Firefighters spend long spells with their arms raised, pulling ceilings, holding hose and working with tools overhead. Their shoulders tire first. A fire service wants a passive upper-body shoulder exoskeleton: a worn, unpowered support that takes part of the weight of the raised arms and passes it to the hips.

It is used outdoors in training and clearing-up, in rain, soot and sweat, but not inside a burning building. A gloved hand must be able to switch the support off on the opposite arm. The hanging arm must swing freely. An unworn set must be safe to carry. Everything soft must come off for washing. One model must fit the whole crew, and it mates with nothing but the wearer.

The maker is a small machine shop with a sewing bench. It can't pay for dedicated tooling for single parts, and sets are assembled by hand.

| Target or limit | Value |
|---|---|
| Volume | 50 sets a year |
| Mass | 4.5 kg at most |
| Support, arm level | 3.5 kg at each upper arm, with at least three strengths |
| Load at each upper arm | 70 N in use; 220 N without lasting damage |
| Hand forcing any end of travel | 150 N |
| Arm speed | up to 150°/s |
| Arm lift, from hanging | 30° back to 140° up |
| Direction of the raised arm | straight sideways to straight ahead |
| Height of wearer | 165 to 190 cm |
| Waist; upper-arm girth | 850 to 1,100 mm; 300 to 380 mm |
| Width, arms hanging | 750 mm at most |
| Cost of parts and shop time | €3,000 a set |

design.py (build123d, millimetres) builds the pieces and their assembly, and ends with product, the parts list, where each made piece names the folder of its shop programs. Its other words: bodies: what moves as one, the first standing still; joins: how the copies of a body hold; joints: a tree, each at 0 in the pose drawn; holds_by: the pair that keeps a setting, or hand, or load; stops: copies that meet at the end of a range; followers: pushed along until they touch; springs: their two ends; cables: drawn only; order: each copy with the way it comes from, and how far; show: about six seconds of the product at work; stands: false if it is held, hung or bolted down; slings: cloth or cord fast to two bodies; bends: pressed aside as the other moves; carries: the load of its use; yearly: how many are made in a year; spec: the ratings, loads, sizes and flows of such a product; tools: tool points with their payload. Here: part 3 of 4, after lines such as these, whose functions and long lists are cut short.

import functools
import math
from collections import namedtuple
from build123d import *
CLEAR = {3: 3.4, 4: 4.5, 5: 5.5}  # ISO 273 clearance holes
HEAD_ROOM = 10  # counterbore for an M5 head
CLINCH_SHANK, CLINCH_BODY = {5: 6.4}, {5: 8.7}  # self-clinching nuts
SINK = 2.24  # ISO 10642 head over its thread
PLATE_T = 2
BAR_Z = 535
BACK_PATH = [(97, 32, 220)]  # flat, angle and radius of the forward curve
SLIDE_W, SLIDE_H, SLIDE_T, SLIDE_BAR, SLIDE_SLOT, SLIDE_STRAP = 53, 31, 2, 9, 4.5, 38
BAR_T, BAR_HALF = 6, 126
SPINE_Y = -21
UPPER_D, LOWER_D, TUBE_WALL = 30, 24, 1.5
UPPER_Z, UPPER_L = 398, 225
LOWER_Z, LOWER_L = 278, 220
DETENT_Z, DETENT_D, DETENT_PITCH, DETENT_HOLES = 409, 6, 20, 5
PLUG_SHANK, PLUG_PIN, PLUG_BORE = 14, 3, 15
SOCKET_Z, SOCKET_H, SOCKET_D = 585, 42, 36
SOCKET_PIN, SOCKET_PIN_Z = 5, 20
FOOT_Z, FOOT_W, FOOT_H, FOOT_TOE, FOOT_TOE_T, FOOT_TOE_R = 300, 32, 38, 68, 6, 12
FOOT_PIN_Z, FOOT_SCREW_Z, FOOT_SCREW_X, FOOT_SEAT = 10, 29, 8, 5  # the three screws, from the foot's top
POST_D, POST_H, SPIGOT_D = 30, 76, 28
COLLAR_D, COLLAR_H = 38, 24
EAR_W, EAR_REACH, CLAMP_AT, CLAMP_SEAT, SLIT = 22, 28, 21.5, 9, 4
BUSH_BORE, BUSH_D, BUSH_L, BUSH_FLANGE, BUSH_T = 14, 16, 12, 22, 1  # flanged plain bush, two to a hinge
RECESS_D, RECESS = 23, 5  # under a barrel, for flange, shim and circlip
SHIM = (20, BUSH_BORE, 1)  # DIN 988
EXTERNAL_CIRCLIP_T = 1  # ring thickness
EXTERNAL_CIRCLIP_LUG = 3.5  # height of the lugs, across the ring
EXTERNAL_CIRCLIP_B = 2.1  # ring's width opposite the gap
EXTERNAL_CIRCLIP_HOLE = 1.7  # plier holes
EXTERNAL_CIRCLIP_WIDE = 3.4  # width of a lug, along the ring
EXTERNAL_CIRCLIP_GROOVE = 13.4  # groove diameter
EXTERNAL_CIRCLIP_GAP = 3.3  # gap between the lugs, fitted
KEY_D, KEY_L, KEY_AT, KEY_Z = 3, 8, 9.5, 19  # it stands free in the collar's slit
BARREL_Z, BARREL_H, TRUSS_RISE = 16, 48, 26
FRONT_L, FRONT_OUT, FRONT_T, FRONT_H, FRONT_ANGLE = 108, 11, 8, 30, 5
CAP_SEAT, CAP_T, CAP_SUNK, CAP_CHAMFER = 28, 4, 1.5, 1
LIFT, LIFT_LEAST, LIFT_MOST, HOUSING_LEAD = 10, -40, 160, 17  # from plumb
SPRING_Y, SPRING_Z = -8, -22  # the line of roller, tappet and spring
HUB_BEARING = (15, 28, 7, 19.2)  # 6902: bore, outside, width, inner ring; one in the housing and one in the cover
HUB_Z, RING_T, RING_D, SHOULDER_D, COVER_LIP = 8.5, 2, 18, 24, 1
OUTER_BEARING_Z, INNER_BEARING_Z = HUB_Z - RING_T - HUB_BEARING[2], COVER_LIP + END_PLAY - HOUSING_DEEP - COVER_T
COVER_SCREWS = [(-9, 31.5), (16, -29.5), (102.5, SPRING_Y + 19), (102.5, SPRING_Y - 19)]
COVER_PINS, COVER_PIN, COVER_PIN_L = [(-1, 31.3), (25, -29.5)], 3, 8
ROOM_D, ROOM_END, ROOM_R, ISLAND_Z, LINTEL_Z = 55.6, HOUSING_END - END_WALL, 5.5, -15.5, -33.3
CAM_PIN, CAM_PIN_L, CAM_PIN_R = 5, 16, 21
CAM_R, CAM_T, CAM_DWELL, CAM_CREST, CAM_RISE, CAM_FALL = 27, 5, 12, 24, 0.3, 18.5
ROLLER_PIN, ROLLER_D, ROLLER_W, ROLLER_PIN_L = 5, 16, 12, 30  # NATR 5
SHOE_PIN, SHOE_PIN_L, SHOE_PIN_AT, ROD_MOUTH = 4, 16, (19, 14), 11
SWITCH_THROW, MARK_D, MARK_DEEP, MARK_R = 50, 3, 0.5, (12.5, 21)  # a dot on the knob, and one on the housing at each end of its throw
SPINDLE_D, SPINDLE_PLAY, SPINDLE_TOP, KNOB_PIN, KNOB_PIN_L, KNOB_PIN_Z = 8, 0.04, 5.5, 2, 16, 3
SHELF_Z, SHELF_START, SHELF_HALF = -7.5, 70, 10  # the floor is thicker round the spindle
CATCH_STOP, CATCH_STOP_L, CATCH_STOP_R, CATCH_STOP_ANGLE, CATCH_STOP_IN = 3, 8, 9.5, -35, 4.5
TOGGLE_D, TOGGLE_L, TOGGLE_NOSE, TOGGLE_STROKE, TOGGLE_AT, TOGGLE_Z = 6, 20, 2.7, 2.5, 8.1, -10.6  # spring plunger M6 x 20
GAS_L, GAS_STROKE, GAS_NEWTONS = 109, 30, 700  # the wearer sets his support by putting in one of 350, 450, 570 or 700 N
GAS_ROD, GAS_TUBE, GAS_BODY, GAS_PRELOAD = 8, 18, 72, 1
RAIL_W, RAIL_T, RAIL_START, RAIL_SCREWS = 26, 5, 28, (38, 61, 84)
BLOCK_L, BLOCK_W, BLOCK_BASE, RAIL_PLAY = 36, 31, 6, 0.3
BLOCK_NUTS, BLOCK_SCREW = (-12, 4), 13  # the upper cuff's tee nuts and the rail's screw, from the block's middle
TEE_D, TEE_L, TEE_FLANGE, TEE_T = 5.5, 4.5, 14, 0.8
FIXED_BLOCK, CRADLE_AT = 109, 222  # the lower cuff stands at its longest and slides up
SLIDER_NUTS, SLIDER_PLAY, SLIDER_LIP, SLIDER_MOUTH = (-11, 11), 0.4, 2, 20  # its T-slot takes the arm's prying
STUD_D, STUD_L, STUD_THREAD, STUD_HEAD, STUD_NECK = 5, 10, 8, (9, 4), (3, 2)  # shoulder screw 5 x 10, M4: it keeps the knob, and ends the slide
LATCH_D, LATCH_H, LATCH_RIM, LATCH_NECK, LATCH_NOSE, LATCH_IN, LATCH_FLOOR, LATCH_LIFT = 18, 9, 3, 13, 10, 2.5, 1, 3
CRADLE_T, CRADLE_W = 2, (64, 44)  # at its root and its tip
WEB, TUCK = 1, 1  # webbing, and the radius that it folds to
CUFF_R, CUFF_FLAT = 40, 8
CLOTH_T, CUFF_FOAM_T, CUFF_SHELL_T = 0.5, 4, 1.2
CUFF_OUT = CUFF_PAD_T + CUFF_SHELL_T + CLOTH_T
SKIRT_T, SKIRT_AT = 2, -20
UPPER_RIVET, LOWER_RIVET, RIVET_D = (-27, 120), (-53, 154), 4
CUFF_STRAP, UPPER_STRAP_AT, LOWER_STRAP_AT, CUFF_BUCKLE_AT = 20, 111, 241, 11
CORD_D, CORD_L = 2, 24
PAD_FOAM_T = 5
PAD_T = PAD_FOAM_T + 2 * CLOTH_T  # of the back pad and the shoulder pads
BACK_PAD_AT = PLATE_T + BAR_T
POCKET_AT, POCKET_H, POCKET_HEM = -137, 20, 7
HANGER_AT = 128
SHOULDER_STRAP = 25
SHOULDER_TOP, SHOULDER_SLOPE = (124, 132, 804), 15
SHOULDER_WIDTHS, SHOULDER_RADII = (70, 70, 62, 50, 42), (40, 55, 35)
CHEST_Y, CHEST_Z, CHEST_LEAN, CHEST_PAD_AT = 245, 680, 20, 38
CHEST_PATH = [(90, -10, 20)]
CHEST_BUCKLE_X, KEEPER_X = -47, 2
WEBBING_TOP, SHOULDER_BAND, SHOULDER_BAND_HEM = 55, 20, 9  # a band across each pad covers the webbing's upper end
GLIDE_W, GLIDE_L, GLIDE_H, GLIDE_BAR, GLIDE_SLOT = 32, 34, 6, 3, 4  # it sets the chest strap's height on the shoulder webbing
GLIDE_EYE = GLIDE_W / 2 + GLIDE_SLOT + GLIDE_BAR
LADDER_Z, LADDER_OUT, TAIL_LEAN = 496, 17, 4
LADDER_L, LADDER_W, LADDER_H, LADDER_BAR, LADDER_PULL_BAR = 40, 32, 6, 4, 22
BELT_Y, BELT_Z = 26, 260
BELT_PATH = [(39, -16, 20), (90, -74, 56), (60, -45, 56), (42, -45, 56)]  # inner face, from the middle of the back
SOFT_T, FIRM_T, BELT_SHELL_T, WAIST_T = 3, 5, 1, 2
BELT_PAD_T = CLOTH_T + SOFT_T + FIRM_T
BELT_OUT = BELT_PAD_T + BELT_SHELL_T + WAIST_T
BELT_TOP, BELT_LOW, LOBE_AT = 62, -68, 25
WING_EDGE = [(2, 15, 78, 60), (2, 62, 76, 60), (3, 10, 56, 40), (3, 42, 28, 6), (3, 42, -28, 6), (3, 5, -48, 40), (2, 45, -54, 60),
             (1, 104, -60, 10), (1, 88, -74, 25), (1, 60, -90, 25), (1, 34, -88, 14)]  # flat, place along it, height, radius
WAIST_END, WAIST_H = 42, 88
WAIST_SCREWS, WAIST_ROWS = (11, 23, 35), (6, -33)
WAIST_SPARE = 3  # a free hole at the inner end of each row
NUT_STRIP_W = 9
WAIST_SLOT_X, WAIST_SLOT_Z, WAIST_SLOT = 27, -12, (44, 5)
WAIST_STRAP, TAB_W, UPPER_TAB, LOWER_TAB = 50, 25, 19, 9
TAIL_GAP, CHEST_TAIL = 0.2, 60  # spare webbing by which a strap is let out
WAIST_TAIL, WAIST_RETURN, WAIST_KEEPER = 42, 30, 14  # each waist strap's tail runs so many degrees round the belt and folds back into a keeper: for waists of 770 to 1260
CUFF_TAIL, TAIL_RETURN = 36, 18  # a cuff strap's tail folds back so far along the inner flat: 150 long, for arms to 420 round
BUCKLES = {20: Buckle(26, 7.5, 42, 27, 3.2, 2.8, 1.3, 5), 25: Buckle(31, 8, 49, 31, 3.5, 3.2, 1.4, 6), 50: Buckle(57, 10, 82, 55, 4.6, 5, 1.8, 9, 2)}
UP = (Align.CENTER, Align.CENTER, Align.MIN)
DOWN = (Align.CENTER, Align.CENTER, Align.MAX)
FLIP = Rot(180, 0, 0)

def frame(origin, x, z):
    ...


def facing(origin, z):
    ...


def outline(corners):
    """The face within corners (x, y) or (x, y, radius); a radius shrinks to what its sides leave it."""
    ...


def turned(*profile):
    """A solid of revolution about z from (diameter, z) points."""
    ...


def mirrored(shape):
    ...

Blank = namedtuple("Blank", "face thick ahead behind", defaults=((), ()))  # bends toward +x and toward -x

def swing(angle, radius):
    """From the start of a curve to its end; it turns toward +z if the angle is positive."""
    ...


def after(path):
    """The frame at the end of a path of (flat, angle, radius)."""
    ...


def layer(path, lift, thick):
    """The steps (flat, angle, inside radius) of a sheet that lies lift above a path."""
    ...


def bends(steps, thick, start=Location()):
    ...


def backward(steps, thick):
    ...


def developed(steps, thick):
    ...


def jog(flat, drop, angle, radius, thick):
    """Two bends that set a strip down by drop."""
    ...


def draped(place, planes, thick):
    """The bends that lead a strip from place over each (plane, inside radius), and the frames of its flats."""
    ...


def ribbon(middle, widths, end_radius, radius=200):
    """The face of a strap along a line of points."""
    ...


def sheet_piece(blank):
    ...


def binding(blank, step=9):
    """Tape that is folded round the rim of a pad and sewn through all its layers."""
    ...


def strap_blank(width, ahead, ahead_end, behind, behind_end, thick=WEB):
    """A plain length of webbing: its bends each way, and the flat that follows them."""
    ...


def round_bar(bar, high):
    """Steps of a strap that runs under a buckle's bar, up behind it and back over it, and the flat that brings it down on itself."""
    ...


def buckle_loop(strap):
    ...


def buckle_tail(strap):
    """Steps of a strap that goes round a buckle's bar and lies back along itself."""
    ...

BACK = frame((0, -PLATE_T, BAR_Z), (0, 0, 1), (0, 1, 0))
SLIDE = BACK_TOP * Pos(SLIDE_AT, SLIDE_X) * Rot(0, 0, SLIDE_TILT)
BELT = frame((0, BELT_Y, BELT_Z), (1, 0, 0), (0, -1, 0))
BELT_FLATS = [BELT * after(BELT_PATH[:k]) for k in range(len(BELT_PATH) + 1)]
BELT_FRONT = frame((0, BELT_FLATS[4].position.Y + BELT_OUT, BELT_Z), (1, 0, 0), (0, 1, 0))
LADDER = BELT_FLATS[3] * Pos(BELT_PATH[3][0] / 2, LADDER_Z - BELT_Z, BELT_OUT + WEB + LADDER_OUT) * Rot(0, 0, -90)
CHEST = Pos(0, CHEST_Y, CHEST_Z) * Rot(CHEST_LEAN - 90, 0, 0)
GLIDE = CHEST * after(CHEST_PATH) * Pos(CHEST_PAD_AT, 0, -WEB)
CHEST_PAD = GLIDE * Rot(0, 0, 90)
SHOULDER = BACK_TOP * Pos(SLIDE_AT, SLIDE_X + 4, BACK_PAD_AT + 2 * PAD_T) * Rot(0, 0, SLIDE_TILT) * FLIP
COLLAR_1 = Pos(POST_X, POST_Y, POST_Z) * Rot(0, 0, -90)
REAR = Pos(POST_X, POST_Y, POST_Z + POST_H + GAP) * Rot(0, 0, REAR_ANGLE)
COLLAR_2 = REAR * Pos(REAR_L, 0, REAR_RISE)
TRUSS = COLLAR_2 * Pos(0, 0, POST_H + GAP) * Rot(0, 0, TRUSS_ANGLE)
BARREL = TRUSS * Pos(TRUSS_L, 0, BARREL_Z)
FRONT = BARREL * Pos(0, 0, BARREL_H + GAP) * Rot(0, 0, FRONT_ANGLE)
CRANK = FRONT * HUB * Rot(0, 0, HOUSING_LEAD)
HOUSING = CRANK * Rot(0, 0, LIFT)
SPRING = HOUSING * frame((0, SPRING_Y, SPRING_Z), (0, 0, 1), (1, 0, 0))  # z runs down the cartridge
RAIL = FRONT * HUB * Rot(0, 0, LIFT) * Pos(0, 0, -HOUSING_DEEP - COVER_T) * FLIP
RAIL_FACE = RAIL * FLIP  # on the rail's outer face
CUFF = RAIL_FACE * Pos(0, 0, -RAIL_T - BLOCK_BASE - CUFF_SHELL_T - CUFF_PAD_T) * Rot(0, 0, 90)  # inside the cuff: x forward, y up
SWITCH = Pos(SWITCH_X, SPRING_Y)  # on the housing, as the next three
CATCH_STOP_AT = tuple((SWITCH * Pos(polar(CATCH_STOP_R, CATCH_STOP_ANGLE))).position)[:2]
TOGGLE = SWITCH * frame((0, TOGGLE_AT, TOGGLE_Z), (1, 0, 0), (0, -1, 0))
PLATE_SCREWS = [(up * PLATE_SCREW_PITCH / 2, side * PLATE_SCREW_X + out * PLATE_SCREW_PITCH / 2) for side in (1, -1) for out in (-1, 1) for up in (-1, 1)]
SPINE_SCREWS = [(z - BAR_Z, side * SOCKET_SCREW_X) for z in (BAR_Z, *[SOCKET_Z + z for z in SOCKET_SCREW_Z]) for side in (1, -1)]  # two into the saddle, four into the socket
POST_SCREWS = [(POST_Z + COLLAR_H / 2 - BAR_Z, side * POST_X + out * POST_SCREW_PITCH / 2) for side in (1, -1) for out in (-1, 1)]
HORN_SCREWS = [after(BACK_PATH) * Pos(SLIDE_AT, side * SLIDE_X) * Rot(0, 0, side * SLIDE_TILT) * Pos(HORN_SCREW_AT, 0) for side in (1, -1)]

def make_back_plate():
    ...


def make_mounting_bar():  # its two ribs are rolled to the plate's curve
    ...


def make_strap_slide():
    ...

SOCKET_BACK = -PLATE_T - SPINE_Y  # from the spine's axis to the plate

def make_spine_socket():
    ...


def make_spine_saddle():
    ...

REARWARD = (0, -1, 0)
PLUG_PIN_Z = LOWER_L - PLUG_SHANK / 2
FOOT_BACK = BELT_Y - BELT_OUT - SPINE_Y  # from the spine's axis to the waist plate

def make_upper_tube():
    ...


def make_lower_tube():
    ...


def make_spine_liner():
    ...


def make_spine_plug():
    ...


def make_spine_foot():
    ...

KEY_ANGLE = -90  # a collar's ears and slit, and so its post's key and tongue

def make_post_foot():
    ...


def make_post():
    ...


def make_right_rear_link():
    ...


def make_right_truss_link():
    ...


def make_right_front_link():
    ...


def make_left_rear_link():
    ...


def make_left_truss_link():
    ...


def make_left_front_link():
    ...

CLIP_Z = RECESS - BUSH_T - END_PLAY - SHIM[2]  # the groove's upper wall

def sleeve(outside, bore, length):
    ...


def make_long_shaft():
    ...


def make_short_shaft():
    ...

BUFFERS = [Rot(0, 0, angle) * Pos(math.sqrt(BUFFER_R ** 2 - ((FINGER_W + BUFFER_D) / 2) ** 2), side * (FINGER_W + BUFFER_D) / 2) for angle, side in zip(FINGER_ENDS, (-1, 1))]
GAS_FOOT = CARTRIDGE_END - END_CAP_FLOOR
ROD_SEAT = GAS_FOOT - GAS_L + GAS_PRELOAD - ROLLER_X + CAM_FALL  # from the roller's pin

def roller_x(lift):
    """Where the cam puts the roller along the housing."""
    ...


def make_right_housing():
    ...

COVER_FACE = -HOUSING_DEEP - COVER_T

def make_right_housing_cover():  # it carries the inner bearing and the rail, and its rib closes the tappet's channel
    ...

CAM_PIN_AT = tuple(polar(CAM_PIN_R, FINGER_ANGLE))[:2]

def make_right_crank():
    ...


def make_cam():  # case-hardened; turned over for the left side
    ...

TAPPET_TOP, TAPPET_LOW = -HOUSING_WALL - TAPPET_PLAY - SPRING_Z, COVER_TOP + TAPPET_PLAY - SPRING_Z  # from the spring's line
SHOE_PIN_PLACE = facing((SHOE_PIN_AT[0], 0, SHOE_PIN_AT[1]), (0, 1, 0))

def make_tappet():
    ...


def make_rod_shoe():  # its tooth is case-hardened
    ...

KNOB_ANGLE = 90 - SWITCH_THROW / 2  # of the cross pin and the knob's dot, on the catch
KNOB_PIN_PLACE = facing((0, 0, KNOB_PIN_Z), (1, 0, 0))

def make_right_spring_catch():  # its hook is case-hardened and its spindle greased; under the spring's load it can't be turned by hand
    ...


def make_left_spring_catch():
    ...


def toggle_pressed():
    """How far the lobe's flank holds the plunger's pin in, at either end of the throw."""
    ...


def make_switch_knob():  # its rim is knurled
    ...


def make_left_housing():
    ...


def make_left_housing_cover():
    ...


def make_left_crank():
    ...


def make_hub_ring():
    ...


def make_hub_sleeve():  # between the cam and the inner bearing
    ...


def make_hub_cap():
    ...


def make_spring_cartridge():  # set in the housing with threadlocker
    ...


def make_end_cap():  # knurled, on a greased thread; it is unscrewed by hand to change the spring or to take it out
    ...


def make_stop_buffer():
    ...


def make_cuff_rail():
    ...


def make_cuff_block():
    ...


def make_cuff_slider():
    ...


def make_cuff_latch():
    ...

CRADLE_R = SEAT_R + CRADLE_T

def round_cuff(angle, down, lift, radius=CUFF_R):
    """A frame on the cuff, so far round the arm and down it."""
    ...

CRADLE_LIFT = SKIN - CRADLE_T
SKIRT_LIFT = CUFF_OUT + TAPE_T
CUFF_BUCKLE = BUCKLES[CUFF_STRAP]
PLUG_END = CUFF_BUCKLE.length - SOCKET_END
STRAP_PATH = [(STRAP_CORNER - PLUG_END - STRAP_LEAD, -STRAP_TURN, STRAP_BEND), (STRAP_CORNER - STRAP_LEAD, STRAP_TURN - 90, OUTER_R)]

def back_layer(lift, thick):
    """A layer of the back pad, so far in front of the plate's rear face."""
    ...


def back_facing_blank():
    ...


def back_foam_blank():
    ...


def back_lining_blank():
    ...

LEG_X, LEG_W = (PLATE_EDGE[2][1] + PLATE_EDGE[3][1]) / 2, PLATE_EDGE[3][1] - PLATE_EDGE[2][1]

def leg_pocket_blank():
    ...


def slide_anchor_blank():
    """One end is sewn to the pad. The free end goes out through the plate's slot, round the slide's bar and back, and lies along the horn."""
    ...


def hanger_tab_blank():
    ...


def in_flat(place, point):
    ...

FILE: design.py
def shoulder_layer(lift, thick):
    """A layer of the right shoulder pad, so far off the wearer."""
    top, sunk = Pos(SHOULDER_TOP) * Rot(0, SHOULDER_SLOPE, 0) * Pos(0, 0, lift), Pos(0, 0, lift - PAD_T)
    curves, flats = draped(SHOULDER * Pos(0, 0, lift), zip((top, CHEST_PAD * sunk, LADDER * sunk), [radius + lift for radius in SHOULDER_RADII]), thick)
    middle = [Vector(), in_flat(flats[1], top), in_flat(flats[2], CHEST_PAD), in_flat(flats[3], LADDER * Pos(-50, 0)), in_flat(flats[3], LADDER * Pos(-14, 0))]
    return Blank(ribbon(middle, SHOULDER_WIDTHS, 12), thick, curves)


def shoulder_lining_blank():
    return shoulder_layer(0, CLOTH_T)


def shoulder_foam_blank():
    return shoulder_layer(CLOTH_T, PAD_FOAM_T)


def shoulder_cover_blank():
    return shoulder_layer(PAD_T - CLOTH_T, CLOTH_T)


def shoulder_webbing_blank():
    curves, flats = draped(CHEST_PAD, [(LADDER, SHOULDER_RADII[2] + PAD_T)], WEB)
    steps, last = round_bar(LADDER_BAR, LADDER_H - 2)
    lock = flats[1].inverse() * LADDER
    middle = [Vector(-WEBBING_TOP, 0), Vector(GLIDE_L, 0), *[(lock * Pos(x, 0)).position for x in (-50, developed(steps, WEB) + last)]]
    return Blank(ribbon(middle, [SHOULDER_STRAP] * 4, 0, 60), WEB, curves + bends(steps, WEB, lock))


def shoulder_band_blank():
    steps = jog(SHOULDER_STRAP / 2, WEB, -20, TUCK, WEB)
    return strap_blank(SHOULDER_BAND, steps, SHOULDER_BAND_HEM, steps, SHOULDER_BAND_HEM)


def side_strap_blank():
    down = jog(LADDER_L - LADDER_PULL_BAR + 8, LADDER_OUT, -8, 20, WEB)
    last = LADDER_Z - LADDER_PULL_BAR - BELT_Z + WAIST_STRAP / 2 - after(layer(down, 0, 0)).position.X
    under, over, _ = round_bar(LADDER_BAR, LADDER_H - 2)[0]
    tail = (LADDER_Z - LADDER_PULL_BAR + LADDER_BAR) / math.cos(math.radians(TAIL_LEAN))
    return strap_blank(SHOULDER_STRAP, down, last, [under, (over[0], 90 - TAIL_LEAN, TUCK)], tail)


CHEST_BUCKLE = BUCKLES[SHOULDER_STRAP]
CHEST_ENDS = CHEST_BUCKLE_X + CHEST_BUCKLE.length - CHEST_BUCKLE.socket, CHEST_BUCKLE_X - CHEST_BUCKLE.socket  # of plug and socket


def chest_strap_blank(start, *buckle_end):
    ((bar, *turn), *back), last = round_bar(GLIDE_BAR, GLIDE_H - 2 * WEB)
    return strap_blank(SHOULDER_STRAP, [(CHEST_PATH[0][0] - start, *CHEST_PATH[0][1:]), (CHEST_PAD_AT - GLIDE_EYE + bar, *turn), *back], last, *buckle_end)


def long_chest_strap_blank():
    return chest_strap_blank(CHEST_ENDS[0], buckle_tail(SHOULDER_STRAP), CHEST_TAIL)


def short_chest_strap_blank():
    return chest_strap_blank(-CHEST_ENDS[1], *buckle_loop(SHOULDER_STRAP))


def make_back_facing():
    return sheet_piece(back_facing_blank())


def make_back_foam():
    return sheet_piece(back_foam_blank())


def make_back_lining():
    return sheet_piece(back_lining_blank())


def make_back_binding():
    return binding(back_layer(BACK_PAD_AT, PAD_T))


def make_leg_pocket():
    return sheet_piece(leg_pocket_blank())


def make_slide_anchor():
    return sheet_piece(slide_anchor_blank())


def make_hanger_tab():
    return sheet_piece(hanger_tab_blank())


@functools.cache
def make_right_shoulder_lining():
    return sheet_piece(shoulder_lining_blank())


def make_left_shoulder_lining():
    return mirrored(make_right_shoulder_lining())


@functools.cache
def make_right_shoulder_foam():
    return sheet_piece(shoulder_foam_blank())


def make_left_shoulder_foam():
    return mirrored(make_right_shoulder_foam())


@functools.cache
def make_right_shoulder_cover():
    return sheet_piece(shoulder_cover_blank())


def make_left_shoulder_cover():
    return mirrored(make_right_shoulder_cover())


@functools.cache
def make_right_shoulder_binding():
    return binding(shoulder_layer(0, PAD_T))


def make_left_shoulder_binding():
    return mirrored(make_right_shoulder_binding())


@functools.cache
def make_right_shoulder_webbing():
    return sheet_piece(shoulder_webbing_blank())


def make_left_shoulder_webbing():
    return mirrored(make_right_shoulder_webbing())


def make_shoulder_band():
    return sheet_piece(shoulder_band_blank())


def make_side_strap():
    return sheet_piece(side_strap_blank())


def make_long_chest_strap():
    return sheet_piece(long_chest_strap_blank())


def make_short_chest_strap():
    return sheet_piece(short_chest_strap_blank())


# ---------------------------------------------------------------- belt

FOOT_SCREWS = [(side * FOOT_SCREW_X, FOOT_Z - FOOT_SCREW_Z - BELT_Z) for side in (1, -1)]


def waist_screws(steps, thick, row=WAIST_SCREWS):
    return [(side * (developed(steps[:1], thick) + x), z) for side in (1, -1) for z in WAIST_ROWS for x in row]


def belt_layer(lift, thick):
    """The outline and the steps of a layer that goes all round the belt."""
    steps = layer(BELT_PATH[:3], lift, thick)
    half = [(developed(steps[:k], thick) + x, z, r) for k, x, z, r in [(1, 60, BELT_TOP, 60), *WING_EDGE, (1, LOBE_AT, BELT_LOW, 8)]]
    return outline(half + [(-x, z, r) for x, z, r in half[::-1]]), steps


def belt_lining_blank():
    face, steps = belt_layer(0, CLOTH_T)
    return Blank(face, CLOTH_T, bends(steps, CLOTH_T), backward(steps, CLOTH_T))


def soft_belt_foam_blank():
    face, steps = belt_layer(CLOTH_T, SOFT_T)
    return Blank(face, SOFT_T, bends(steps, SOFT_T), backward(steps, SOFT_T))


def firm_belt_foam_blank():
    face, steps = belt_layer(CLOTH_T + SOFT_T, FIRM_T)
    with BuildSketch() as flat:
        add(face)
        with Locations(waist_screws(steps, FIRM_T)[1::3]):  # room for the nut strips
            SlotCenterToCenter(WAIST_SCREWS[-1] - WAIST_SCREWS[0], NUT_STRIP_W + 1, mode=Mode.SUBTRACT)
        with Locations(FOOT_SCREWS):
            Circle(HEAD_ROOM / 2, mode=Mode.SUBTRACT)
    return Blank(flat.face(), FIRM_T, bends(steps, FIRM_T), backward(steps, FIRM_T))


STRIP_HOLES = [(x - WAIST_SCREWS[1], 0) for x in WAIST_SCREWS]


def nut_strip_blank():
    with BuildSketch() as flat:
        SlotCenterToCenter(WAIST_SCREWS[-1] - WAIST_SCREWS[0], NUT_STRIP_W)
    return Blank(flat.face(), FIRM_T)


def make_nut_strip():  # sewn into the belt
    with BuildPart() as strip:
        extrude(nut_strip_blank().face, FIRM_T, dir=(0, 0, 1))
        with Locations(STRIP_HOLES):
            Hole(4 / 2)
    return strip.part


def belt_stiffener_blank():
    face, steps = belt_layer(BELT_PAD_T, BELT_SHELL_T)
    with BuildSketch() as flat:
        add(face)
        for d, places in ((CLEAR[4], waist_screws(steps, BELT_SHELL_T)), (HEAD_ROOM, FOOT_SCREWS)):
            with Locations(places):
                Circle(d / 2, mode=Mode.SUBTRACT)
    return Blank(flat.face(), BELT_SHELL_T, bends(steps, BELT_SHELL_T), backward(steps, BELT_SHELL_T))


def waist_plate_blank():
    steps = layer(BELT_PATH[:1], BELT_OUT - WAIST_T, WAIST_T)
    with BuildSketch() as flat:
        RectangleRounded(2 * (developed(steps, WAIST_T) + WAIST_END), WAIST_H, 4)
        for d, places in ((CLEAR[4], waist_screws(steps, WAIST_T, (WAIST_SPARE, *WAIST_SCREWS))), (CLINCH_SHANK[5], FOOT_SCREWS)):
            with Locations(places):
                Circle(d / 2, mode=Mode.SUBTRACT)
        with Locations([(side * WAIST_SLOT_X, WAIST_SLOT_Z) for side in (1, -1)]):
            SlotOverall(*WAIST_SLOT, rotation=90, mode=Mode.SUBTRACT)
    return Blank(flat.face(), WAIST_T, bends(steps, WAIST_T), backward(steps, WAIST_T))


def hip_wing_blank():
    steps = layer(BELT_PATH[1:3], BELT_OUT - WAIST_T, WAIST_T)
    edge, low = WAIST_END + 0.5, -WAIST_H / 2 - 0.5
    corners = [(edge, WAIST_H / 2, 3), (80, WAIST_H / 2 + 4, 40), *[(developed(steps[:k - 1], WAIST_T) + x, z, r) for k, x, z, r in WING_EDGE], (LOBE_AT, BELT_LOW, 20), (LOBE_AT - 3, low, 3), (edge, low, 3)]
    return Blank(outline(corners), WAIST_T, bends(steps, WAIST_T))


def waist_strap_blank():
    _, angle, radius = BELT_PATH[3]
    flat, tail = BELT_FLATS[4].position.X - BUCKLES[WAIST_STRAP].length / 2, buckle_tail(WAIST_STRAP)
    lands = after([(run, turn, inside + WEB * (turn > 0)) for run, turn, inside in tail]).position.X
    over = radius + BELT_OUT + WEB + TAIL_GAP
    tail += [(flat + lands, WAIST_TAIL, over), (2, -180, TUCK), (2, -WAIST_TAIL, over + WEB + 2 * TUCK)]
    return strap_blank(WAIST_STRAP, [(flat, angle, radius + BELT_OUT)], BELT_PATH[3][0] - 2, tail, WAIST_RETURN)


def tab_blank(length):
    return strap_blank(TAB_W, [(length, 180, TUCK)], length, [], 0)


def upper_tab_blank():
    return tab_blank(UPPER_TAB)


def lower_tab_blank():
    return tab_blank(LOWER_TAB)


def make_belt_lining():
    return sheet_piece(belt_lining_blank())


def make_soft_belt_foam():
    return sheet_piece(soft_belt_foam_blank())


def make_firm_belt_foam():
    return sheet_piece(firm_belt_foam_blank())


def make_belt_stiffener():
    return sheet_piece(belt_stiffener_blank())


def make_belt_binding():
    thick = BELT_PAD_T + BELT_SHELL_T
    face, steps = belt_layer(0, thick)
    return binding(Blank(face, thick, bends(steps, thick), backward(steps, thick)))


def make_waist_plate():
    return sheet_piece(waist_plate_blank())


@functools.cache
def make_right_hip_wing():
    return sheet_piece(hip_wing_blank())


def make_left_hip_wing():
    return mirrored(make_right_hip_wing())


def make_waist_strap():
    return sheet_piece(waist_strap_blank())


def make_upper_tab():
    return sheet_piece(upper_tab_blank())


def make_lower_tab():
    return sheet_piece(lower_tab_blank())


# ---------------------------------------------------------------- bought parts

def shank(d, length):
    return turned((0, 0), (d, 0), (d, 0.12 * d - length), (0.76 * d, -length), (0, -length))


def key_socket(top, flats, deep):
    with BuildPart() as socket:
        with BuildSketch(Plane.XY.offset(top)):
            RegularPolygon(flats / 2, 6, major_radius=False)
        extrude(amount=-deep)
    return socket.part


def make_cap_screw(length):  # ISO 4762 M5
    with BuildPart() as screw:
        Cylinder(8.5 / 2, 5, align=UP)
        chamfer(screw.edges().sort_by(Axis.Z)[-1], 0.4)
        add(shank(5, length))
        add(key_socket(5, 4, 2.5), mode=Mode.SUBTRACT)
    return screw.part


def make_button_screw(d, length):  # ISO 7380
    head, high = 1.9 * d, 0.55 * d
    with BuildPart() as screw:
        with BuildSketch(Plane.XZ):
            with BuildLine():
                Polyline((0.38 * d, high), (0, high), (0, 0), (head / 2, 0), (head / 2, 0.15 * high))
                RadiusArc((head / 2, 0.15 * high), (0.38 * d, high), -1.1 * d)
            make_face()
        revolve(axis=Axis.Z)
        add(shank(d, length))
        add(key_socket(high, {4: 2.5, 5: 3}[d], 0.32 * d), mode=Mode.SUBTRACT)
    return screw.part


def make_countersunk_screw(d, length):  # ISO 10642
    with BuildPart() as screw:
        add(turned((0, 0), (SINK * d, 0), (0, -SINK * d / 2)))
        add(shank(d, length))
        add(key_socket(0, {3: 2, 4: 2.5, 5: 3}[d], 0.38 * d), mode=Mode.SUBTRACT)
    return screw.part


def make_latch_screw():  # shoulder screw; its shoulder stands on z = 0
    with BuildPart() as screw:
        add(turned((0, -STUD_NECK[1]), (STUD_NECK[0], -STUD_NECK[1]), (STUD_NECK[0], 0), (STUD_D, 0), (STUD_D, STUD_L), (STUD_HEAD[0], STUD_L), (STUD_HEAD[0], STUD_L + STUD_HEAD[1]), (0, STUD_L + STUD_HEAD[1])))
        chamfer(screw.edges().sort_by(Axis.Z)[-1], 0.4)
        add(Pos(0, 0, -STUD_NECK[1]) * shank(4, STUD_THREAD - STUD_NECK[1]))
        add(key_socket(STUD_L + STUD_HEAD[1], 2.5, 2), mode=Mode.SUBTRACT)
    return screw.part


def make_clinch_nut(d):
    with BuildPart() as nut:
        add(turned((d, -0.9), (CLINCH_SHANK[d], -0.9), (CLINCH_SHANK[d], 0), (CLINCH_BODY[d], 0), (CLINCH_BODY[d], 2), (d, 2)))
    return nut.part


def make_tee_nut():
    with BuildPart() as nut:
        add(turned((4, -TEE_T), (TEE_FLANGE, -TEE_T), (TEE_FLANGE, 0), (TEE_D, 0), (TEE_D, TEE_L), (4, TEE_L)))
    return nut.part


def make_spring_pin(d, length):  # ISO 8752, as fitted
    with BuildPart() as pin:
        add(make_dowel(d, length))
        Hole(0.3 * d)
        Box(0.12 * d, d, length, align=(Align.CENTER, Align.MAX, Align.MIN), mode=Mode.SUBTRACT)
    return pin.part


def make_dowel(d, length):
    with BuildPart() as pin:
        Cylinder(d / 2, length, align=UP)
        chamfer(pin.edges().filter_by(GeomType.CIRCLE), 0.1 * d)
    return pin.part


def make_inner_ring(bearing):
    return sleeve(bearing[3], bearing[0], bearing[2])


def make_outer_ring(bearing):
    with BuildPart() as ring:
        add(sleeve(bearing[1], bearing[3] + 0.4, bearing[2]))
        chamfer(ring.edges().filter_by(GeomType.CIRCLE).sort_by(SortBy.RADIUS)[-2:], 0.3)
    return ring.part


def make_hinge_bush():  # its flange stands on z = 0
    with BuildPart() as bush:
        add(turned((BUSH_BORE, BUSH_T - BUSH_L), (BUSH_D - 0.9, BUSH_T - BUSH_L), (BUSH_D, BUSH_T - BUSH_L + 0.8), (BUSH_D, 0), (BUSH_FLANGE, 0), (BUSH_FLANGE, BUSH_T),
                   (BUSH_BORE + 0.6, BUSH_T), (BUSH_BORE, BUSH_T - 0.3)))
    return bush.part

def make_external_circlip_ring():
    inner = EXTERNAL_CIRCLIP_GROOVE / 2  # it sits on the groove's floor
    across = EXTERNAL_CIRCLIP_GAP / 2 + EXTERNAL_CIRCLIP_WIDE / 2  # from the middle to a plier hole
    with BuildPart() as ring:
        with BuildSketch() as flat:
            with Locations((0, 0.2 * EXTERNAL_CIRCLIP_B)):
                Circle(inner + 0.8 * EXTERNAL_CIRCLIP_B)  # off centre: the ring thins towards its lugs
            with Locations((-across, -0.6 * inner), (across, -0.6 * inner)):
                Rectangle(EXTERNAL_CIRCLIP_WIDE, inner + EXTERNAL_CIRCLIP_LUG, align=(Align.CENTER, Align.MAX))
            Circle(inner + EXTERNAL_CIRCLIP_LUG, mode=Mode.INTERSECT)
            Circle(inner, mode=Mode.SUBTRACT)
            Rectangle(EXTERNAL_CIRCLIP_GAP, inner + 2 * EXTERNAL_CIRCLIP_LUG, align=(Align.CENTER, Align.MAX), mode=Mode.SUBTRACT)
            fillet(flat.vertices(), 0.15 * EXTERNAL_CIRCLIP_B)
            down = math.sqrt((inner + EXTERNAL_CIRCLIP_LUG - EXTERNAL_CIRCLIP_HOLE) ** 2 - across**2)
            with Locations((-across, -down), (across, -down)):
                Circle(EXTERNAL_CIRCLIP_HOLE / 2, mode=Mode.SUBTRACT)  # for the pliers
        extrude(amount=EXTERNAL_CIRCLIP_T)
    return ring.part


ROLLER_RACE, ROLLER_WASHER = 9.6, 12.5


def make_roller_hub():
    race, end = (ROLLER_W - 2.2) / 2, ROLLER_W / 2
    with BuildPart() as hub:
        add(turned((ROLLER_PIN, -end), (ROLLER_WASHER, -end), (ROLLER_WASHER, -race), (ROLLER_RACE, -race), (ROLLER_RACE, race), (ROLLER_WASHER, race), (ROLLER_WASHER, end), (ROLLER_PIN, end)))
    return hub.part


def make_roller_ring():
    race, end, bore, lip = (ROLLER_W - 2.4) / 2, (ROLLER_W - 1) / 2, ROLLER_RACE + 0.1, ROLLER_WASHER + 0.3
    with BuildPart() as ring:
        add(turned((bore, -race), (lip, -race), (lip, -end), (ROLLER_D, -end), (ROLLER_D, end), (lip, end), (lip, race), (bore, race)))
    return ring.part


def make_gas_spring_tube():  # its foot is at z = 0
    with BuildPart() as tube:
        Cylinder(GAS_TUBE / 2, GAS_BODY, align=DOWN)
        fillet(tube.edges().filter_by(GeomType.CIRCLE), 0.1 * GAS_TUBE)
        with Locations((0, 0, -GAS_BODY)):
            Cylinder(GAS_ROD / 2 + 0.1, GAS_BODY - 6, align=UP, mode=Mode.SUBTRACT)
    return tube.part


def make_gas_spring_rod():  # its tip is at z = 0
    with BuildPart() as rod:
        Cylinder(GAS_ROD / 2, GAS_L - GAS_STROKE - 8, align=UP)
        chamfer(rod.edges().sort_by(Axis.Z)[0], 0.3)
    return rod.part


PLUNGER = f"spring plunger M{TOGGLE_D} x {TOGGLE_L}, pin, socket, steel, 6 to 19 N"
PLUNGER_LIP, PLUNGER_ROOM = 0.9, (3.7, 14)


def make_toggle_body():  # its nose end lies on z = 0
    with BuildPart() as body:
        Cylinder(TOGGLE_D / 2, TOGGLE_L, align=DOWN)
        chamfer(body.edges().filter_by(GeomType.CIRCLE), 0.1 * TOGGLE_D)
        Cylinder(TOGGLE_NOSE / 2 + 0.05, PLUNGER_LIP, align=DOWN, mode=Mode.SUBTRACT)
        with Locations((0, 0, -PLUNGER_LIP)):
            Cylinder(PLUNGER_ROOM[0] / 2, PLUNGER_ROOM[1], align=DOWN, mode=Mode.SUBTRACT)
        add(key_socket(2 - TOGGLE_L, 2, 2), mode=Mode.SUBTRACT)
    return body.part


def make_toggle_pin():
    with BuildPart() as pin:
        with Locations((0, 0, -PLUNGER_LIP)):
            Cylinder(TOGGLE_NOSE / 2, TOGGLE_STROKE + PLUNGER_LIP, align=UP)
            Cylinder(PLUNGER_ROOM[0] / 2 - 0.1, 1.2, align=DOWN)
        fillet(pin.edges().sort_by(Axis.Z)[-1], TOGGLE_NOSE / 2 - 0.05)
    return pin.part


BUTTON_STAND, BUTTON_LEAF, BUTTON_LONG = 6, (8, 0.5), 38  # tube snap button; pressed flush, its dome leads it under the upper tube


def make_snap_button():
    wide, thick = BUTTON_LEAF
    bears = math.sqrt((LOWER_D - 2 * TUBE_WALL) ** 2 - wide ** 2) / 2 - 0.05
    z, flat = bears - thick / 2, DETENT_D / 2 + 2
    with BuildPart() as clip:
        with BuildSketch(Plane.XZ):
            with BuildLine():
                FilletPolyline((flat, z), (-flat, z), (flat - BUTTON_LONG, 2.4), (flat - BUTTON_LONG, -2.4), (-flat, -z), (flat, -z), radius=1.8)
            trace(line_width=thick)
        extrude(amount=wide / 2, both=True)
        with Locations((0, 0, z)):
            Cylinder(DETENT_D / 2, LOWER_D / 2 + BUTTON_STAND - z, align=UP)
        fillet(clip.faces().sort_by(Axis.Z)[-1].edges(), DETENT_D / 2 - 0.2)
    return clip.part


def socket_depth(b):
    return b.socket - 0.6 * b.bar - b.slots * (b.bar + b.slot)


def make_buckle_socket(strap):
    b = BUCKLES[strap]
    deep = socket_depth(b)
    with BuildPart() as socket:
        with BuildSketch():
            with Locations((-b.socket / 2, 0)):
                RectangleRounded(b.socket, b.w, 0.1 * b.w)
            with Locations([(-b.ring - 0.45 * (deep - b.ring), side * 0.62 * b.w) for side in (1, -1)]):  # bays where fingers reach the prongs
                Ellipse(0.42 * (deep - b.ring), 0.27 * b.w, mode=Mode.SUBTRACT)
        extrude(amount=b.h)
        with BuildSketch(Plane.XZ):
            Polygon((0, 0), (0, b.h), (-0.7 * deep, b.h), (-b.socket, 0.72 * b.h), (-b.socket, 0.28 * b.h), (-0.7 * deep, 0), align=None)
        extrude(amount=b.w, both=True, mode=Mode.INTERSECT)
        with Locations((-deep / 2, 0, b.h / 2)):
            Box(deep, 0.84 * b.w, b.h - 2 * b.wall, mode=Mode.SUBTRACT)
        with Locations((-b.ring - 0.43 * (deep - b.ring), 0, b.h / 2)):
            Box(0.86 * (deep - b.ring), b.w + 1, b.h - 2 * b.wall, mode=Mode.SUBTRACT)
        with Locations([(b.bar + b.slot / 2 + k * (b.bar + b.slot) - b.socket, 0) for k in range(b.slots)]):
            Box(b.slot, strap + 1, 3 * b.h, mode=Mode.SUBTRACT)
    return socket.part


def make_buckle_plug(strap):
    b = BUCKLES[strap]
    tip, base = socket_depth(b) - 1, b.length - b.socket
    arm, thick, middle = 0.42 * b.w - 0.2, 0.09 * b.w, -(b.ring + tip) / 2
    prong = [(1, arm - thick), (1, arm), (-b.ring - 0.2, arm), (-b.ring - 0.2, b.w / 2), (middle, 0.47 * b.w), (-tip, 0.24 * b.w), (-tip, 0.17 * b.w), (middle, arm - thick)]
    with BuildPart() as plug:
        with BuildSketch(Plane.XY.offset(b.wall + 0.2)):
            add([outline([(x, side * y) for x, y in prong]) for side in (1, -1)])
            with Locations((1 - 0.42 * tip, 0)):
                Rectangle(0.84 * tip, 0.12 * b.w)
        extrude(amount=b.h - 2 * b.wall - 0.4)
        with BuildSketch(Plane.XZ):
            Polygon((0.1, 0), (0.2 * base, 0), (base, 0.3 * b.h), (base, 0.7 * b.h), (0.2 * base, b.h), (0.1, b.h), align=None)
        extrude(amount=b.w / 2, both=True)
        fillet(plug.edges().group_by(Axis.X)[-1].filter_by(Axis.Z), 0.1 * b.w)
        with Locations([(base - b.bar - b.slot / 2 - k * (b.bar + b.slot), 0) for k in (0, 1)]):
            Box(b.slot, strap + 1, 3 * b.h, mode=Mode.SUBTRACT)
    return plug.part


HOOK_LIP, HOOK_FLOOR, HOOK_REACH, PULL_TAB, PULL_EYE = 5, 2.3, 13, 6, (-15.5, 0, 7.6)  # a cuff's buckle: magnets draw it shut, and its cord peels it open


def make_hook_socket():
    b = CUFF_BUCKLE
    rise = b.bar + b.slot + 2 - b.socket
    with BuildPart() as socket:
        with BuildSketch(Plane.XZ):
            Polygon((0, 0), (0, HOOK_LIP), (-6, HOOK_LIP), (-4, HOOK_FLOOR), (rise + 2, HOOK_FLOOR), (rise, 0.72 * b.h), (-b.socket, 0.72 * b.h), (-b.socket, 0.28 * b.h), (rise, 0), align=None)
        extrude(amount=b.w / 2, both=True)
        fillet(socket.edges().group_by(Axis.X)[0].filter_by(Axis.Z), 0.1 * b.w)
        with Locations((-b.socket + b.bar + b.slot / 2, 0)):
            Box(b.slot, CUFF_STRAP + 1, 3 * b.h, mode=Mode.SUBTRACT)
    return socket.part


def make_hook_plug():
    b = CUFF_BUCKLE
    base, tip, lip, floor = b.length - b.socket, -HOOK_REACH - PULL_TAB, HOOK_LIP + 0.1, HOOK_FLOOR + 0.1
    half = [(base, b.w / 2, 0.1 * b.w), (-6, b.w / 2, 4), (tip, PULL_TAB - 2, 3)]
    with BuildPart() as plug:
        with BuildSketch(Plane.XZ):
            Polygon((0.1, 0), (0.2 * base, 0), (base, 0.3 * b.h), (base, 0.7 * b.h), (0.2 * base, b.h), (1 - HOOK_REACH, b.h), (tip, b.h + 2.5), (tip, b.h + 0.5),
                    (-HOOK_REACH, b.h - 2), (-HOOK_REACH, floor), (-4.2, floor), (-6.2, lip), (0.1, lip), align=None)
        extrude(amount=b.w / 2, both=True)
        extrude(outline([*half, *[(x, -y, r) for x, y, r in half[::-1]]]), 2 * b.h, dir=(0, 0, 1), mode=Mode.INTERSECT)
        with Locations([(base - b.bar - b.slot / 2 - k * (b.bar + b.slot), 0) for k in (0, 1)]):
            Box(b.slot, CUFF_STRAP + 1, 3 * b.h, mode=Mode.SUBTRACT)
        with Locations(PULL_EYE):
            Hole(CORD_D / 2 + 0.2)
    return plug.part


def make_ladder_lock():
    with BuildPart() as lock:
        with BuildSketch():
            add(outline([(0, -LADDER_W / 2, 3), (LADDER_L, -LADDER_W / 2, 9), (LADDER_L, LADDER_W / 2, 9), (0, LADDER_W / 2, 3)]))
        extrude(amount=LADDER_H)
        with Locations((0, 0, WEB)):  # the bars lie a strap's thickness inside the sides
            Box(3 * LADDER_L, SHOULDER_STRAP + 1, WEB, align=DOWN, mode=Mode.SUBTRACT)
        with Locations((0, 0, LADDER_H - 2)):
            Box(3 * LADDER_L, SHOULDER_STRAP + 1, 2, align=UP, mode=Mode.SUBTRACT)
        for x0, x1 in ((LADDER_BAR, LADDER_PULL_BAR - LADDER_BAR), (LADDER_PULL_BAR, LADDER_L - 10)):
            with Locations(((x0 + x1) / 2, 0)):
                Box(x1 - x0, SHOULDER_STRAP + 1, 3 * LADDER_H, mode=Mode.SUBTRACT)
    return lock.part


def make_chest_glide():
    wide = SHOULDER_STRAP + 1
    with BuildPart() as glide:
        with BuildSketch():
            add(outline([(x, side * GLIDE_L / 2, 4) for x, side in ((-GLIDE_EYE, -1), (GLIDE_W / 2, -1), (GLIDE_W / 2, 1), (-GLIDE_EYE, 1))]))
            with GridLocations(0, (GLIDE_L - GLIDE_BAR) / 2, 1, 2):
                Rectangle(wide, (GLIDE_L - 3 * GLIDE_BAR) / 2, mode=Mode.SUBTRACT)
            with Locations((-(GLIDE_W + GLIDE_SLOT) / 2, 0)):
                Rectangle(GLIDE_SLOT, wide, mode=Mode.SUBTRACT)
        extrude(amount=GLIDE_H)
        for x, size, under in ((0, (wide, GLIDE_L), WEB), (GLIDE_BAR / 2 - GLIDE_EYE, (GLIDE_BAR, wide), 2 * WEB)):
            with Locations((x, 0, 0)):
                Box(*size, under, align=UP, mode=Mode.SUBTRACT)
            with Locations((x, 0, GLIDE_H)):
                Box(*size, WEB, align=DOWN, mode=Mode.SUBTRACT)
    return glide.part


def make_strap_keeper(strap, high, wall, wide=None):
    with BuildPart() as keeper:
        with BuildSketch(Plane.YZ):
            with Locations((0, high / 2)):
                RectangleRounded(strap + 0.4 + 2 * wall, high + 2 * wall, 1.3 * wall)
                Rectangle(strap + 0.4, high, mode=Mode.SUBTRACT)
        extrude(amount=wide / 2 if wide else strap / 5, both=True)
    return keeper.part


def make_cord_end():
    with BuildPart() as end:
        add(turned((CORD_D + 0.2, 0), (5, 0), (9, 10), (8, 12), (6, 12), (CORD_D + 0.2, 3)))
    return end.part


def make_cap_rivet(grip, back):  # as set
    with BuildPart() as rivet:
        with BuildSketch(Plane.XZ):
            add(outline([(0, -grip - back), (4.5, -grip - back, 0.8 * back), (4.5, -grip), (RIVET_D / 2, -grip), (RIVET_D / 2, 0), (7.5, 0), (7.5, 1.2, 0.8), (3.5, 2.5, 8), (0, 2.5)]))
        revolve(axis=Axis.Z)
    return rivet.part


# ---------------------------------------------------------------- assembly

def across(place):
    """The same place on the left side, for a piece that is symmetric about its own XZ plane or mirrored in it."""
    plane = Plane(place)
    return frame(*[(-v.X, v.Y, v.Z) for v in (plane.origin, plane.x_dir, plane.z_dir)])


def both(piece, *places):
    """Copies at places on the right, then the same on the left."""
    return [place * piece for place in (*places, *map(across, places))]


def up(z):
    return Pos(0, 0, z)


SPINE = Pos(0, SPINE_Y, 0)
POSTS = [collar * Rot(0, 0, KEY_ANGLE) for collar in (COLLAR_1, COLLAR_2)]
HINGES = [(POSTS[0], POST_H), (POSTS[1], POST_H), (BARREL * Rot(0, 0, 180), BARREL_H)]  # foot and height of each barrel
BUSHES = [end for place, high in HINGES for end in (place * up(RECESS) * FLIP, place * up(high))]
HUB_BEARINGS = [CRANK * up(z) for z in (OUTER_BEARING_Z, INNER_BEARING_Z)]
CAM = CRANK * up(SPRING_Z)
TAPPET = HOUSING * Pos(roller_x(LIFT), SPRING_Y, SPRING_Z)
ROD_TIP = SPRING * up(roller_x(LIFT) + ROD_SEAT)
CATCH = HOUSING * SWITCH * Rot(0, 0, SWITCH_THROW)  # at ON
KNOB = CATCH * Rot(0, 0, KNOB_ANGLE)
CLAMP_SCREWS = [collar * facing((CLAMP_SEAT, -CLAMP_AT, COLLAR_H / 2), (1, 0, 0)) for collar in (COLLAR_1, COLLAR_2)]
BLOCKS = [RAIL_FACE * Pos(x, 0, -RAIL_T - BLOCK_BASE) for x in (FIXED_BLOCK, CRADLE_AT)]
LATCH = RAIL_FACE * Pos(CRADLE_AT, 0)
LATCH_SEATS = [LATCH * up(z) for z in (LATCH_FLOOR - LATCH_IN, STUD_L - RAIL_T)]  # of its spring
PADDING = CUFF * up(-2 * CUFF_R) * Rot(0, 180, 0) * up(CRADLE_LIFT)
SKIRT_PLACE = round_cuff(SKIRT_AT, 0, SKIRT_LIFT, CRADLE_R)
CUFF_SCREWS = [p * Pos(x, 0, BLOCK_BASE) for p, nuts in zip(BLOCKS, (BLOCK_NUTS, SLIDER_NUTS)) for x in nuts]
TEE_NUTS = [p * Pos(x, 0, -CUFF_SHELL_T - more) for p, more, nuts in zip(BLOCKS, (0, CRADLE_T), (BLOCK_NUTS, SLIDER_NUTS)) for x in nuts]
RIVETS = [round_cuff(*UPPER_RIVET, CUFF_OUT), round_cuff(*LOWER_RIVET, SKIRT_LIFT + SKIRT_T, CRADLE_R)]
CUFF_BUCKLES = [round_cuff(90, down, CUFF_OUT) for down in (UPPER_STRAP_AT, LOWER_STRAP_AT)]
EYES = [p * Pos(CUFF_BUCKLE_AT, 0) * Pos(PULL_EYE) for p in CUFF_BUCKLES]
CORDS = [p * up(3) * Rot(0, -60, 0) for p in EYES]  # z runs along each buckle's pull cord
KEEPERS = [p * Pos(PLUG_END, 0) * after(STRAP_PATH[:1]) * Pos(STRAP_PATH[1][0] - TAIL_RETURN + 4, 0) for p in CUFF_BUCKLES]
WAIST_SPOTS = [BELT_FLATS[1] * Pos(x, z) for z in WAIST_ROWS for x in WAIST_SCREWS]
HANGER = BACK * Pos(BACK_PATH[0][0], 0) * swing(math.degrees((HANGER_AT - BACK_PATH[0][0]) / BACK_PATH[0][2]), BACK_PATH[0][2]) * up(BACK_PAD_AT) * FLIP
ABOUT = Rot(0, 0, 180)

if __name__ == "__main__":
    assembly = Compound(children=[
        BACK * make_back_plate(),  # Back plate-1
        BACK * up(PLATE_T) * make_mounting_bar(),  # Mounting bar-1
        *[BACK * Pos(p) * FLIP * make_button_screw(5, 8) for p in PLATE_SCREWS],  # Plate screw
        *[BACK * p * FLIP * make_countersunk_screw(3, 8) for p in HORN_SCREWS],  # Horn screw
        SPINE * up(SOCKET_Z) * make_spine_socket(),  # Spine socket-1
        SPINE * facing((0, SOCKET_BACK - 1, SOCKET_Z + SOCKET_PIN_Z), REARWARD) * make_dowel(SOCKET_PIN, 35),  # Socket pin-1
        SPINE * up(BAR_Z) * make_spine_saddle(),  # Spine saddle-1
        *[BACK * Pos(*p, PLATE_T + BAR_T) * make_countersunk_screw(4, 14) for p in SPINE_SCREWS],  # Spine screw
        SPINE * up(UPPER_Z) * make_upper_tube(),  # Upper tube-1
        SPINE * up(UPPER_Z) * make_spine_liner(),  # Spine liner-1
        SPINE * up(LOWER_Z) * make_lower_tube(),  # Lower tube-1
        SPINE * up(LOWER_Z + LOWER_L) * make_spine_plug(),  # Spine plug-1
        SPINE * facing((0, LOWER_D / 2, LOWER_Z + PLUG_PIN_Z), REARWARD) * make_dowel(PLUG_PIN, LOWER_D),  # Plug pin-1
        SPINE * frame((0, 0, DETENT_Z), (0, 0, 1), REARWARD) * make_snap_button(),  # Snap button-1
        SPINE * up(FOOT_Z) * make_spine_foot(),  # Spine foot-1
        SPINE * facing((0, 1 - FOOT_W / 2, FOOT_Z - FOOT_PIN_Z), REARWARD) * make_button_screw(5, 35),  # Tube screw-1
        *[BELT * Pos(*p, BELT_OUT + FOOT_BACK + FOOT_SEAT) * make_cap_screw(45) for p in FOOT_SCREWS],  # Foot screw
        *[BELT * Pos(*p, BELT_OUT - WAIST_T) * FLIP * make_clinch_nut(5) for p in FOOT_SCREWS],  # Foot nut
        BELT * up(BELT_OUT - WAIST_T) * make_waist_plate(),  # Waist plate-1
        *both(make_button_screw(4, 8), *[p * up(BELT_OUT) for p in WAIST_SPOTS]),  # Waist screw
        *both(make_nut_strip(), *[p * up(BELT_PAD_T - FIRM_T) for p in WAIST_SPOTS[1::3]]),  # Nut strip
        BELT * up(BELT_PAD_T) * make_belt_stiffener(),  # Belt stiffener-1
        BELT * up(CLOTH_T + SOFT_T) * make_firm_belt_foam(),  # Firm belt foam-1
        BELT * up(CLOTH_T) * make_soft_belt_foam(),  # Soft belt foam-1
        BELT * make_belt_lining(),  # Belt lining-1
        BELT * make_belt_binding(),  # Belt binding-1
        BELT_FLATS[1] * up(BELT_OUT - WAIST_T) * make_right_hip_wing(),  # Right hip wing-1
        across(BELT_FLATS[1] * up(BELT_OUT - WAIST_T)) * make_left_hip_wing(),  # Left hip wing-1
        *both(make_upper_tab(), BELT_FLATS[1] * Pos(WAIST_END + 1 + TAB_W / 2, WAIST_H / 2 - UPPER_TAB - 2, BELT_OUT) * Rot(0, 0, 90)),  # Upper tab
        *both(make_lower_tab(), BELT_FLATS[1] * Pos(68, -73, BELT_OUT) * Rot(0, 0, -60)),  # Lower tab
        *both(make_waist_strap(), BELT_FRONT * Pos(BUCKLES[WAIST_STRAP].length / 2, 0)),  # Waist strap
        *both(make_strap_keeper(WAIST_STRAP, 3 * WEB + 2 * TUCK + TAIL_GAP, 1, WAIST_KEEPER), BELT_FRONT * Pos(BELT_FLATS[4].position.X - WAIST_KEEPER / 2, 0)),  # Waist keeper
        BELT_FRONT * Pos(BUCKLES[WAIST_STRAP].socket - BUCKLES[WAIST_STRAP].length / 2, 0) * make_buckle_socket(WAIST_STRAP),  # Waist buckle socket-1
        BELT_FRONT * Pos(BUCKLES[WAIST_STRAP].socket - BUCKLES[WAIST_STRAP].length / 2, 0) * make_buckle_plug(WAIST_STRAP),  # Waist buckle plug-1

        BACK * up(BACK_PAD_AT) * make_back_facing(),  # Back facing-1
        BACK * up(BACK_PAD_AT + CLOTH_T) * make_back_foam(),  # Back foam-1
        BACK * up(BACK_PAD_AT + PAD_T - CLOTH_T) * make_back_lining(),  # Back lining-1
        BACK * up(BACK_PAD_AT) * make_back_binding(),  # Back binding-1
        *both(make_leg_pocket(), BACK * Pos(POCKET_AT, LEG_X) * Rot(0, 0, 90) * FLIP),  # Leg pocket
        *both(make_strap_slide(), SLIDE * FLIP * up(WEB)),  # Strap slide
        *both(make_slide_anchor(), SLIDE * FLIP * up(WEB + SLIDE_T)),  # Slide anchor
        HANGER * ABOUT * make_hanger_tab(),  # Hanger tab-1
        *both(make_ladder_lock(), LADDER),  # Ladder lock
        HANGER * make_ladder_lock(),  # Ladder lock-3
        SHOULDER * make_right_shoulder_lining(),  # Right shoulder lining-1
        across(SHOULDER) * make_left_shoulder_lining(),  # Left shoulder lining-1
        SHOULDER * up(CLOTH_T) * make_right_shoulder_foam(),  # Right shoulder foam-1
        across(SHOULDER * up(CLOTH_T)) * make_left_shoulder_foam(),  # Left shoulder foam-1
        SHOULDER * up(PAD_T - CLOTH_T) * make_right_shoulder_cover(),  # Right shoulder cover-1
        across(SHOULDER * up(PAD_T - CLOTH_T)) * make_left_shoulder_cover(),  # Left shoulder cover-1
        SHOULDER * make_right_shoulder_binding(),  # Right shoulder binding-1
        across(SHOULDER) * make_left_shoulder_binding(),  # Left shoulder binding-1
        CHEST_PAD * make_right_shoulder_webbing(),  # Right shoulder webbing-1
        across(CHEST_PAD) * make_left_shoulder_webbing(),  # Left shoulder webbing-1
        *both(make_shoulder_band(), CHEST_PAD * Pos(SHOULDER_BAND / 2 - WEBBING_TOP, 0, WEB) * Rot(0, 0, 90)),  # Shoulder band
        *both(make_side_strap(), LADDER * Pos(LADDER_PULL_BAR, 0)),  # Side strap
        *both(make_chest_glide(), GLIDE),  # Chest glide
        CHEST * Pos(CHEST_ENDS[0], 0) * make_long_chest_strap(),  # Long chest strap-1
        CHEST * Pos(CHEST_ENDS[1], 0) * ABOUT * make_short_chest_strap(),  # Short chest strap-1
        CHEST * Pos(CHEST_BUCKLE_X, 0) * make_buckle_socket(SHOULDER_STRAP),  # Chest buckle socket-1
        CHEST * Pos(CHEST_BUCKLE_X, 0) * make_buckle_plug(SHOULDER_STRAP),  # Chest buckle plug-1
        CHEST * Pos(KEEPER_X, 0) * make_strap_keeper(SHOULDER_STRAP, 2 * WEB + TAIL_GAP, 1.9),  # Strap keeper-1

        COLLAR_1 * make_post_foot(),  # Post foot-1
        across(COLLAR_1) * up(COLLAR_H) * FLIP * make_post_foot(),  # Post foot-2
        *[BACK * Pos(*p, PLATE_T + BAR_T) * make_countersunk_screw(5, 14) for p in POST_SCREWS],  # Post foot screw
        *both(make_post(), *POSTS),  # Post
        *both(make_dowel(KEY_D, KEY_L), *[p * facing((KEY_AT, 0, KEY_Z), (1, 0, 0)) for p in POSTS]),  # Post key
        *both(make_cap_screw(20), *CLAMP_SCREWS),  # Clamp screw
        *both(make_hinge_bush(), *BUSHES),  # Hinge bush
        *both(make_long_shaft(), *POSTS),  # Long shaft
        *both(make_short_shaft(), BARREL),  # Short shaft
        *both(sleeve(*SHIM), *[p * up(CLIP_Z) for p, _ in HINGES]),  # Shaft washer
        *both(make_external_circlip_ring(), *[p * up(CLIP_Z - EXTERNAL_CIRCLIP_T) for p, _ in HINGES]),  # Shaft circlip
        REAR * make_right_rear_link(),  # Right rear link-1
        across(REAR) * make_left_rear_link(),  # Left rear link-1
        TRUSS * make_right_truss_link(),  # Right truss link-1
        across(TRUSS) * make_left_truss_link(),  # Left truss link-1
        FRONT * make_right_front_link(),  # Right front link-1
        across(FRONT) * make_left_front_link(),  # Left front link-1

        HOUSING * make_right_housing(),  # Right housing-1
        across(HOUSING) * make_left_housing(),  # Left housing-1
        CRANK * make_right_crank(),  # Right crank-1
        across(CRANK) * make_left_crank(),  # Left crank-1
        *both(make_outer_ring(HUB_BEARING), *HUB_BEARINGS),  # Hub bearing outer ring
        *both(make_inner_ring(HUB_BEARING), *HUB_BEARINGS),  # Hub bearing inner ring
        *both(make_hub_ring(), HUB_BEARINGS[0] * up(HUB_BEARING[2])),  # Hub ring
        *both(make_hub_sleeve(), HUB_BEARINGS[1] * up(HUB_BEARING[2])),  # Hub sleeve
        *both(make_hub_cap(), CRANK * up(HUB_Z + FRONT_T - CAP_SUNK)),  # Hub cap
        *both(make_countersunk_screw(5, 16), CRANK * up(HUB_Z + FRONT_T - CAP_SUNK + CAP_T)),  # Hub screw
        CAM * make_cam(),  # Cam-1
        across(CAM) * FLIP * make_cam(),  # Cam-2
        *both(make_dowel(CAM_PIN, CAM_PIN_L), CAM * Pos(*CAM_PIN_AT, -CAM_T / 2)),  # Cam pin
        *both(make_tappet(), TAPPET),  # Tappet
        *both(make_roller_hub(), TAPPET),  # Roller hub
        *both(make_roller_ring(), TAPPET),  # Roller ring
        *both(make_dowel(ROLLER_PIN, ROLLER_PIN_L), TAPPET * up((TAPPET_TOP + TAPPET_LOW - ROLLER_PIN_L) / 2)),  # Roller pin
        *both(make_rod_shoe(), TAPPET),  # Rod shoe
        *both(make_dowel(SHOE_PIN, SHOE_PIN_L), TAPPET * SHOE_PIN_PLACE * up(-SHOE_PIN_L / 2)),  # Shoe pin
        *both(make_gas_spring_tube(), SPRING * up(GAS_FOOT)),  # Gas spring tube
        *both(make_gas_spring_rod(), ROD_TIP),  # Gas spring rod
        *both(make_spring_cartridge(), SPRING),  # Spring cartridge
        *both(make_end_cap(), SPRING),  # End cap
        *both(make_stop_buffer(), *[HOUSING * p * up(ISLAND_Z) for p in BUFFERS]),  # Stop buffer
        CATCH * make_right_spring_catch(),  # Right spring catch-1
        across(CATCH) * make_left_spring_catch(),  # Left spring catch-1
        *both(make_dowel(CATCH_STOP, CATCH_STOP_L), HOUSING * Pos(*CATCH_STOP_AT, SHELF_Z + CATCH_STOP_IN - CATCH_STOP_L)),  # Catch stop pin
        *both(make_switch_knob(), KNOB),  # Switch knob
        *both(make_spring_pin(KNOB_PIN, KNOB_PIN_L), KNOB * KNOB_PIN_PLACE * up(-KNOB_PIN_L / 2)),  # Knob pin
        *both(make_toggle_body(), HOUSING * TOGGLE),  # Spring plunger body
        *both(make_toggle_pin(), HOUSING * TOGGLE * up(-toggle_pressed())),  # Spring plunger pin
        HOUSING * make_right_housing_cover(),  # Right housing cover-1
        across(HOUSING) * make_left_housing_cover(),  # Left housing cover-1
        *both(make_dowel(COVER_PIN, COVER_PIN_L), *[HOUSING * Pos(*p, COVER_FACE) for p in COVER_PINS]),  # Cover pin
        *both(make_countersunk_screw(3, 10), *[HOUSING * Pos(*p, COVER_FACE) * FLIP for p in COVER_SCREWS]),  # Cover screw

        *both(make_cuff_rail(), RAIL),  # Cuff rail
        *both(make_button_screw(4, 12), *[RAIL * Pos(x, 0, RAIL_T) for x in RAIL_SCREWS]),  # Rail screw
        *both(make_cuff_block(), BLOCKS[0]),  # Cuff block

        *both(make_countersunk_screw(4, 10), RAIL_FACE * Pos(FIXED_BLOCK + BLOCK_SCREW, 0)),  # Block screw
        *both(make_cuff_slider(), BLOCKS[1]),  # Cuff slider
        *both(make_cuff_latch(), LATCH),  # Cuff latch
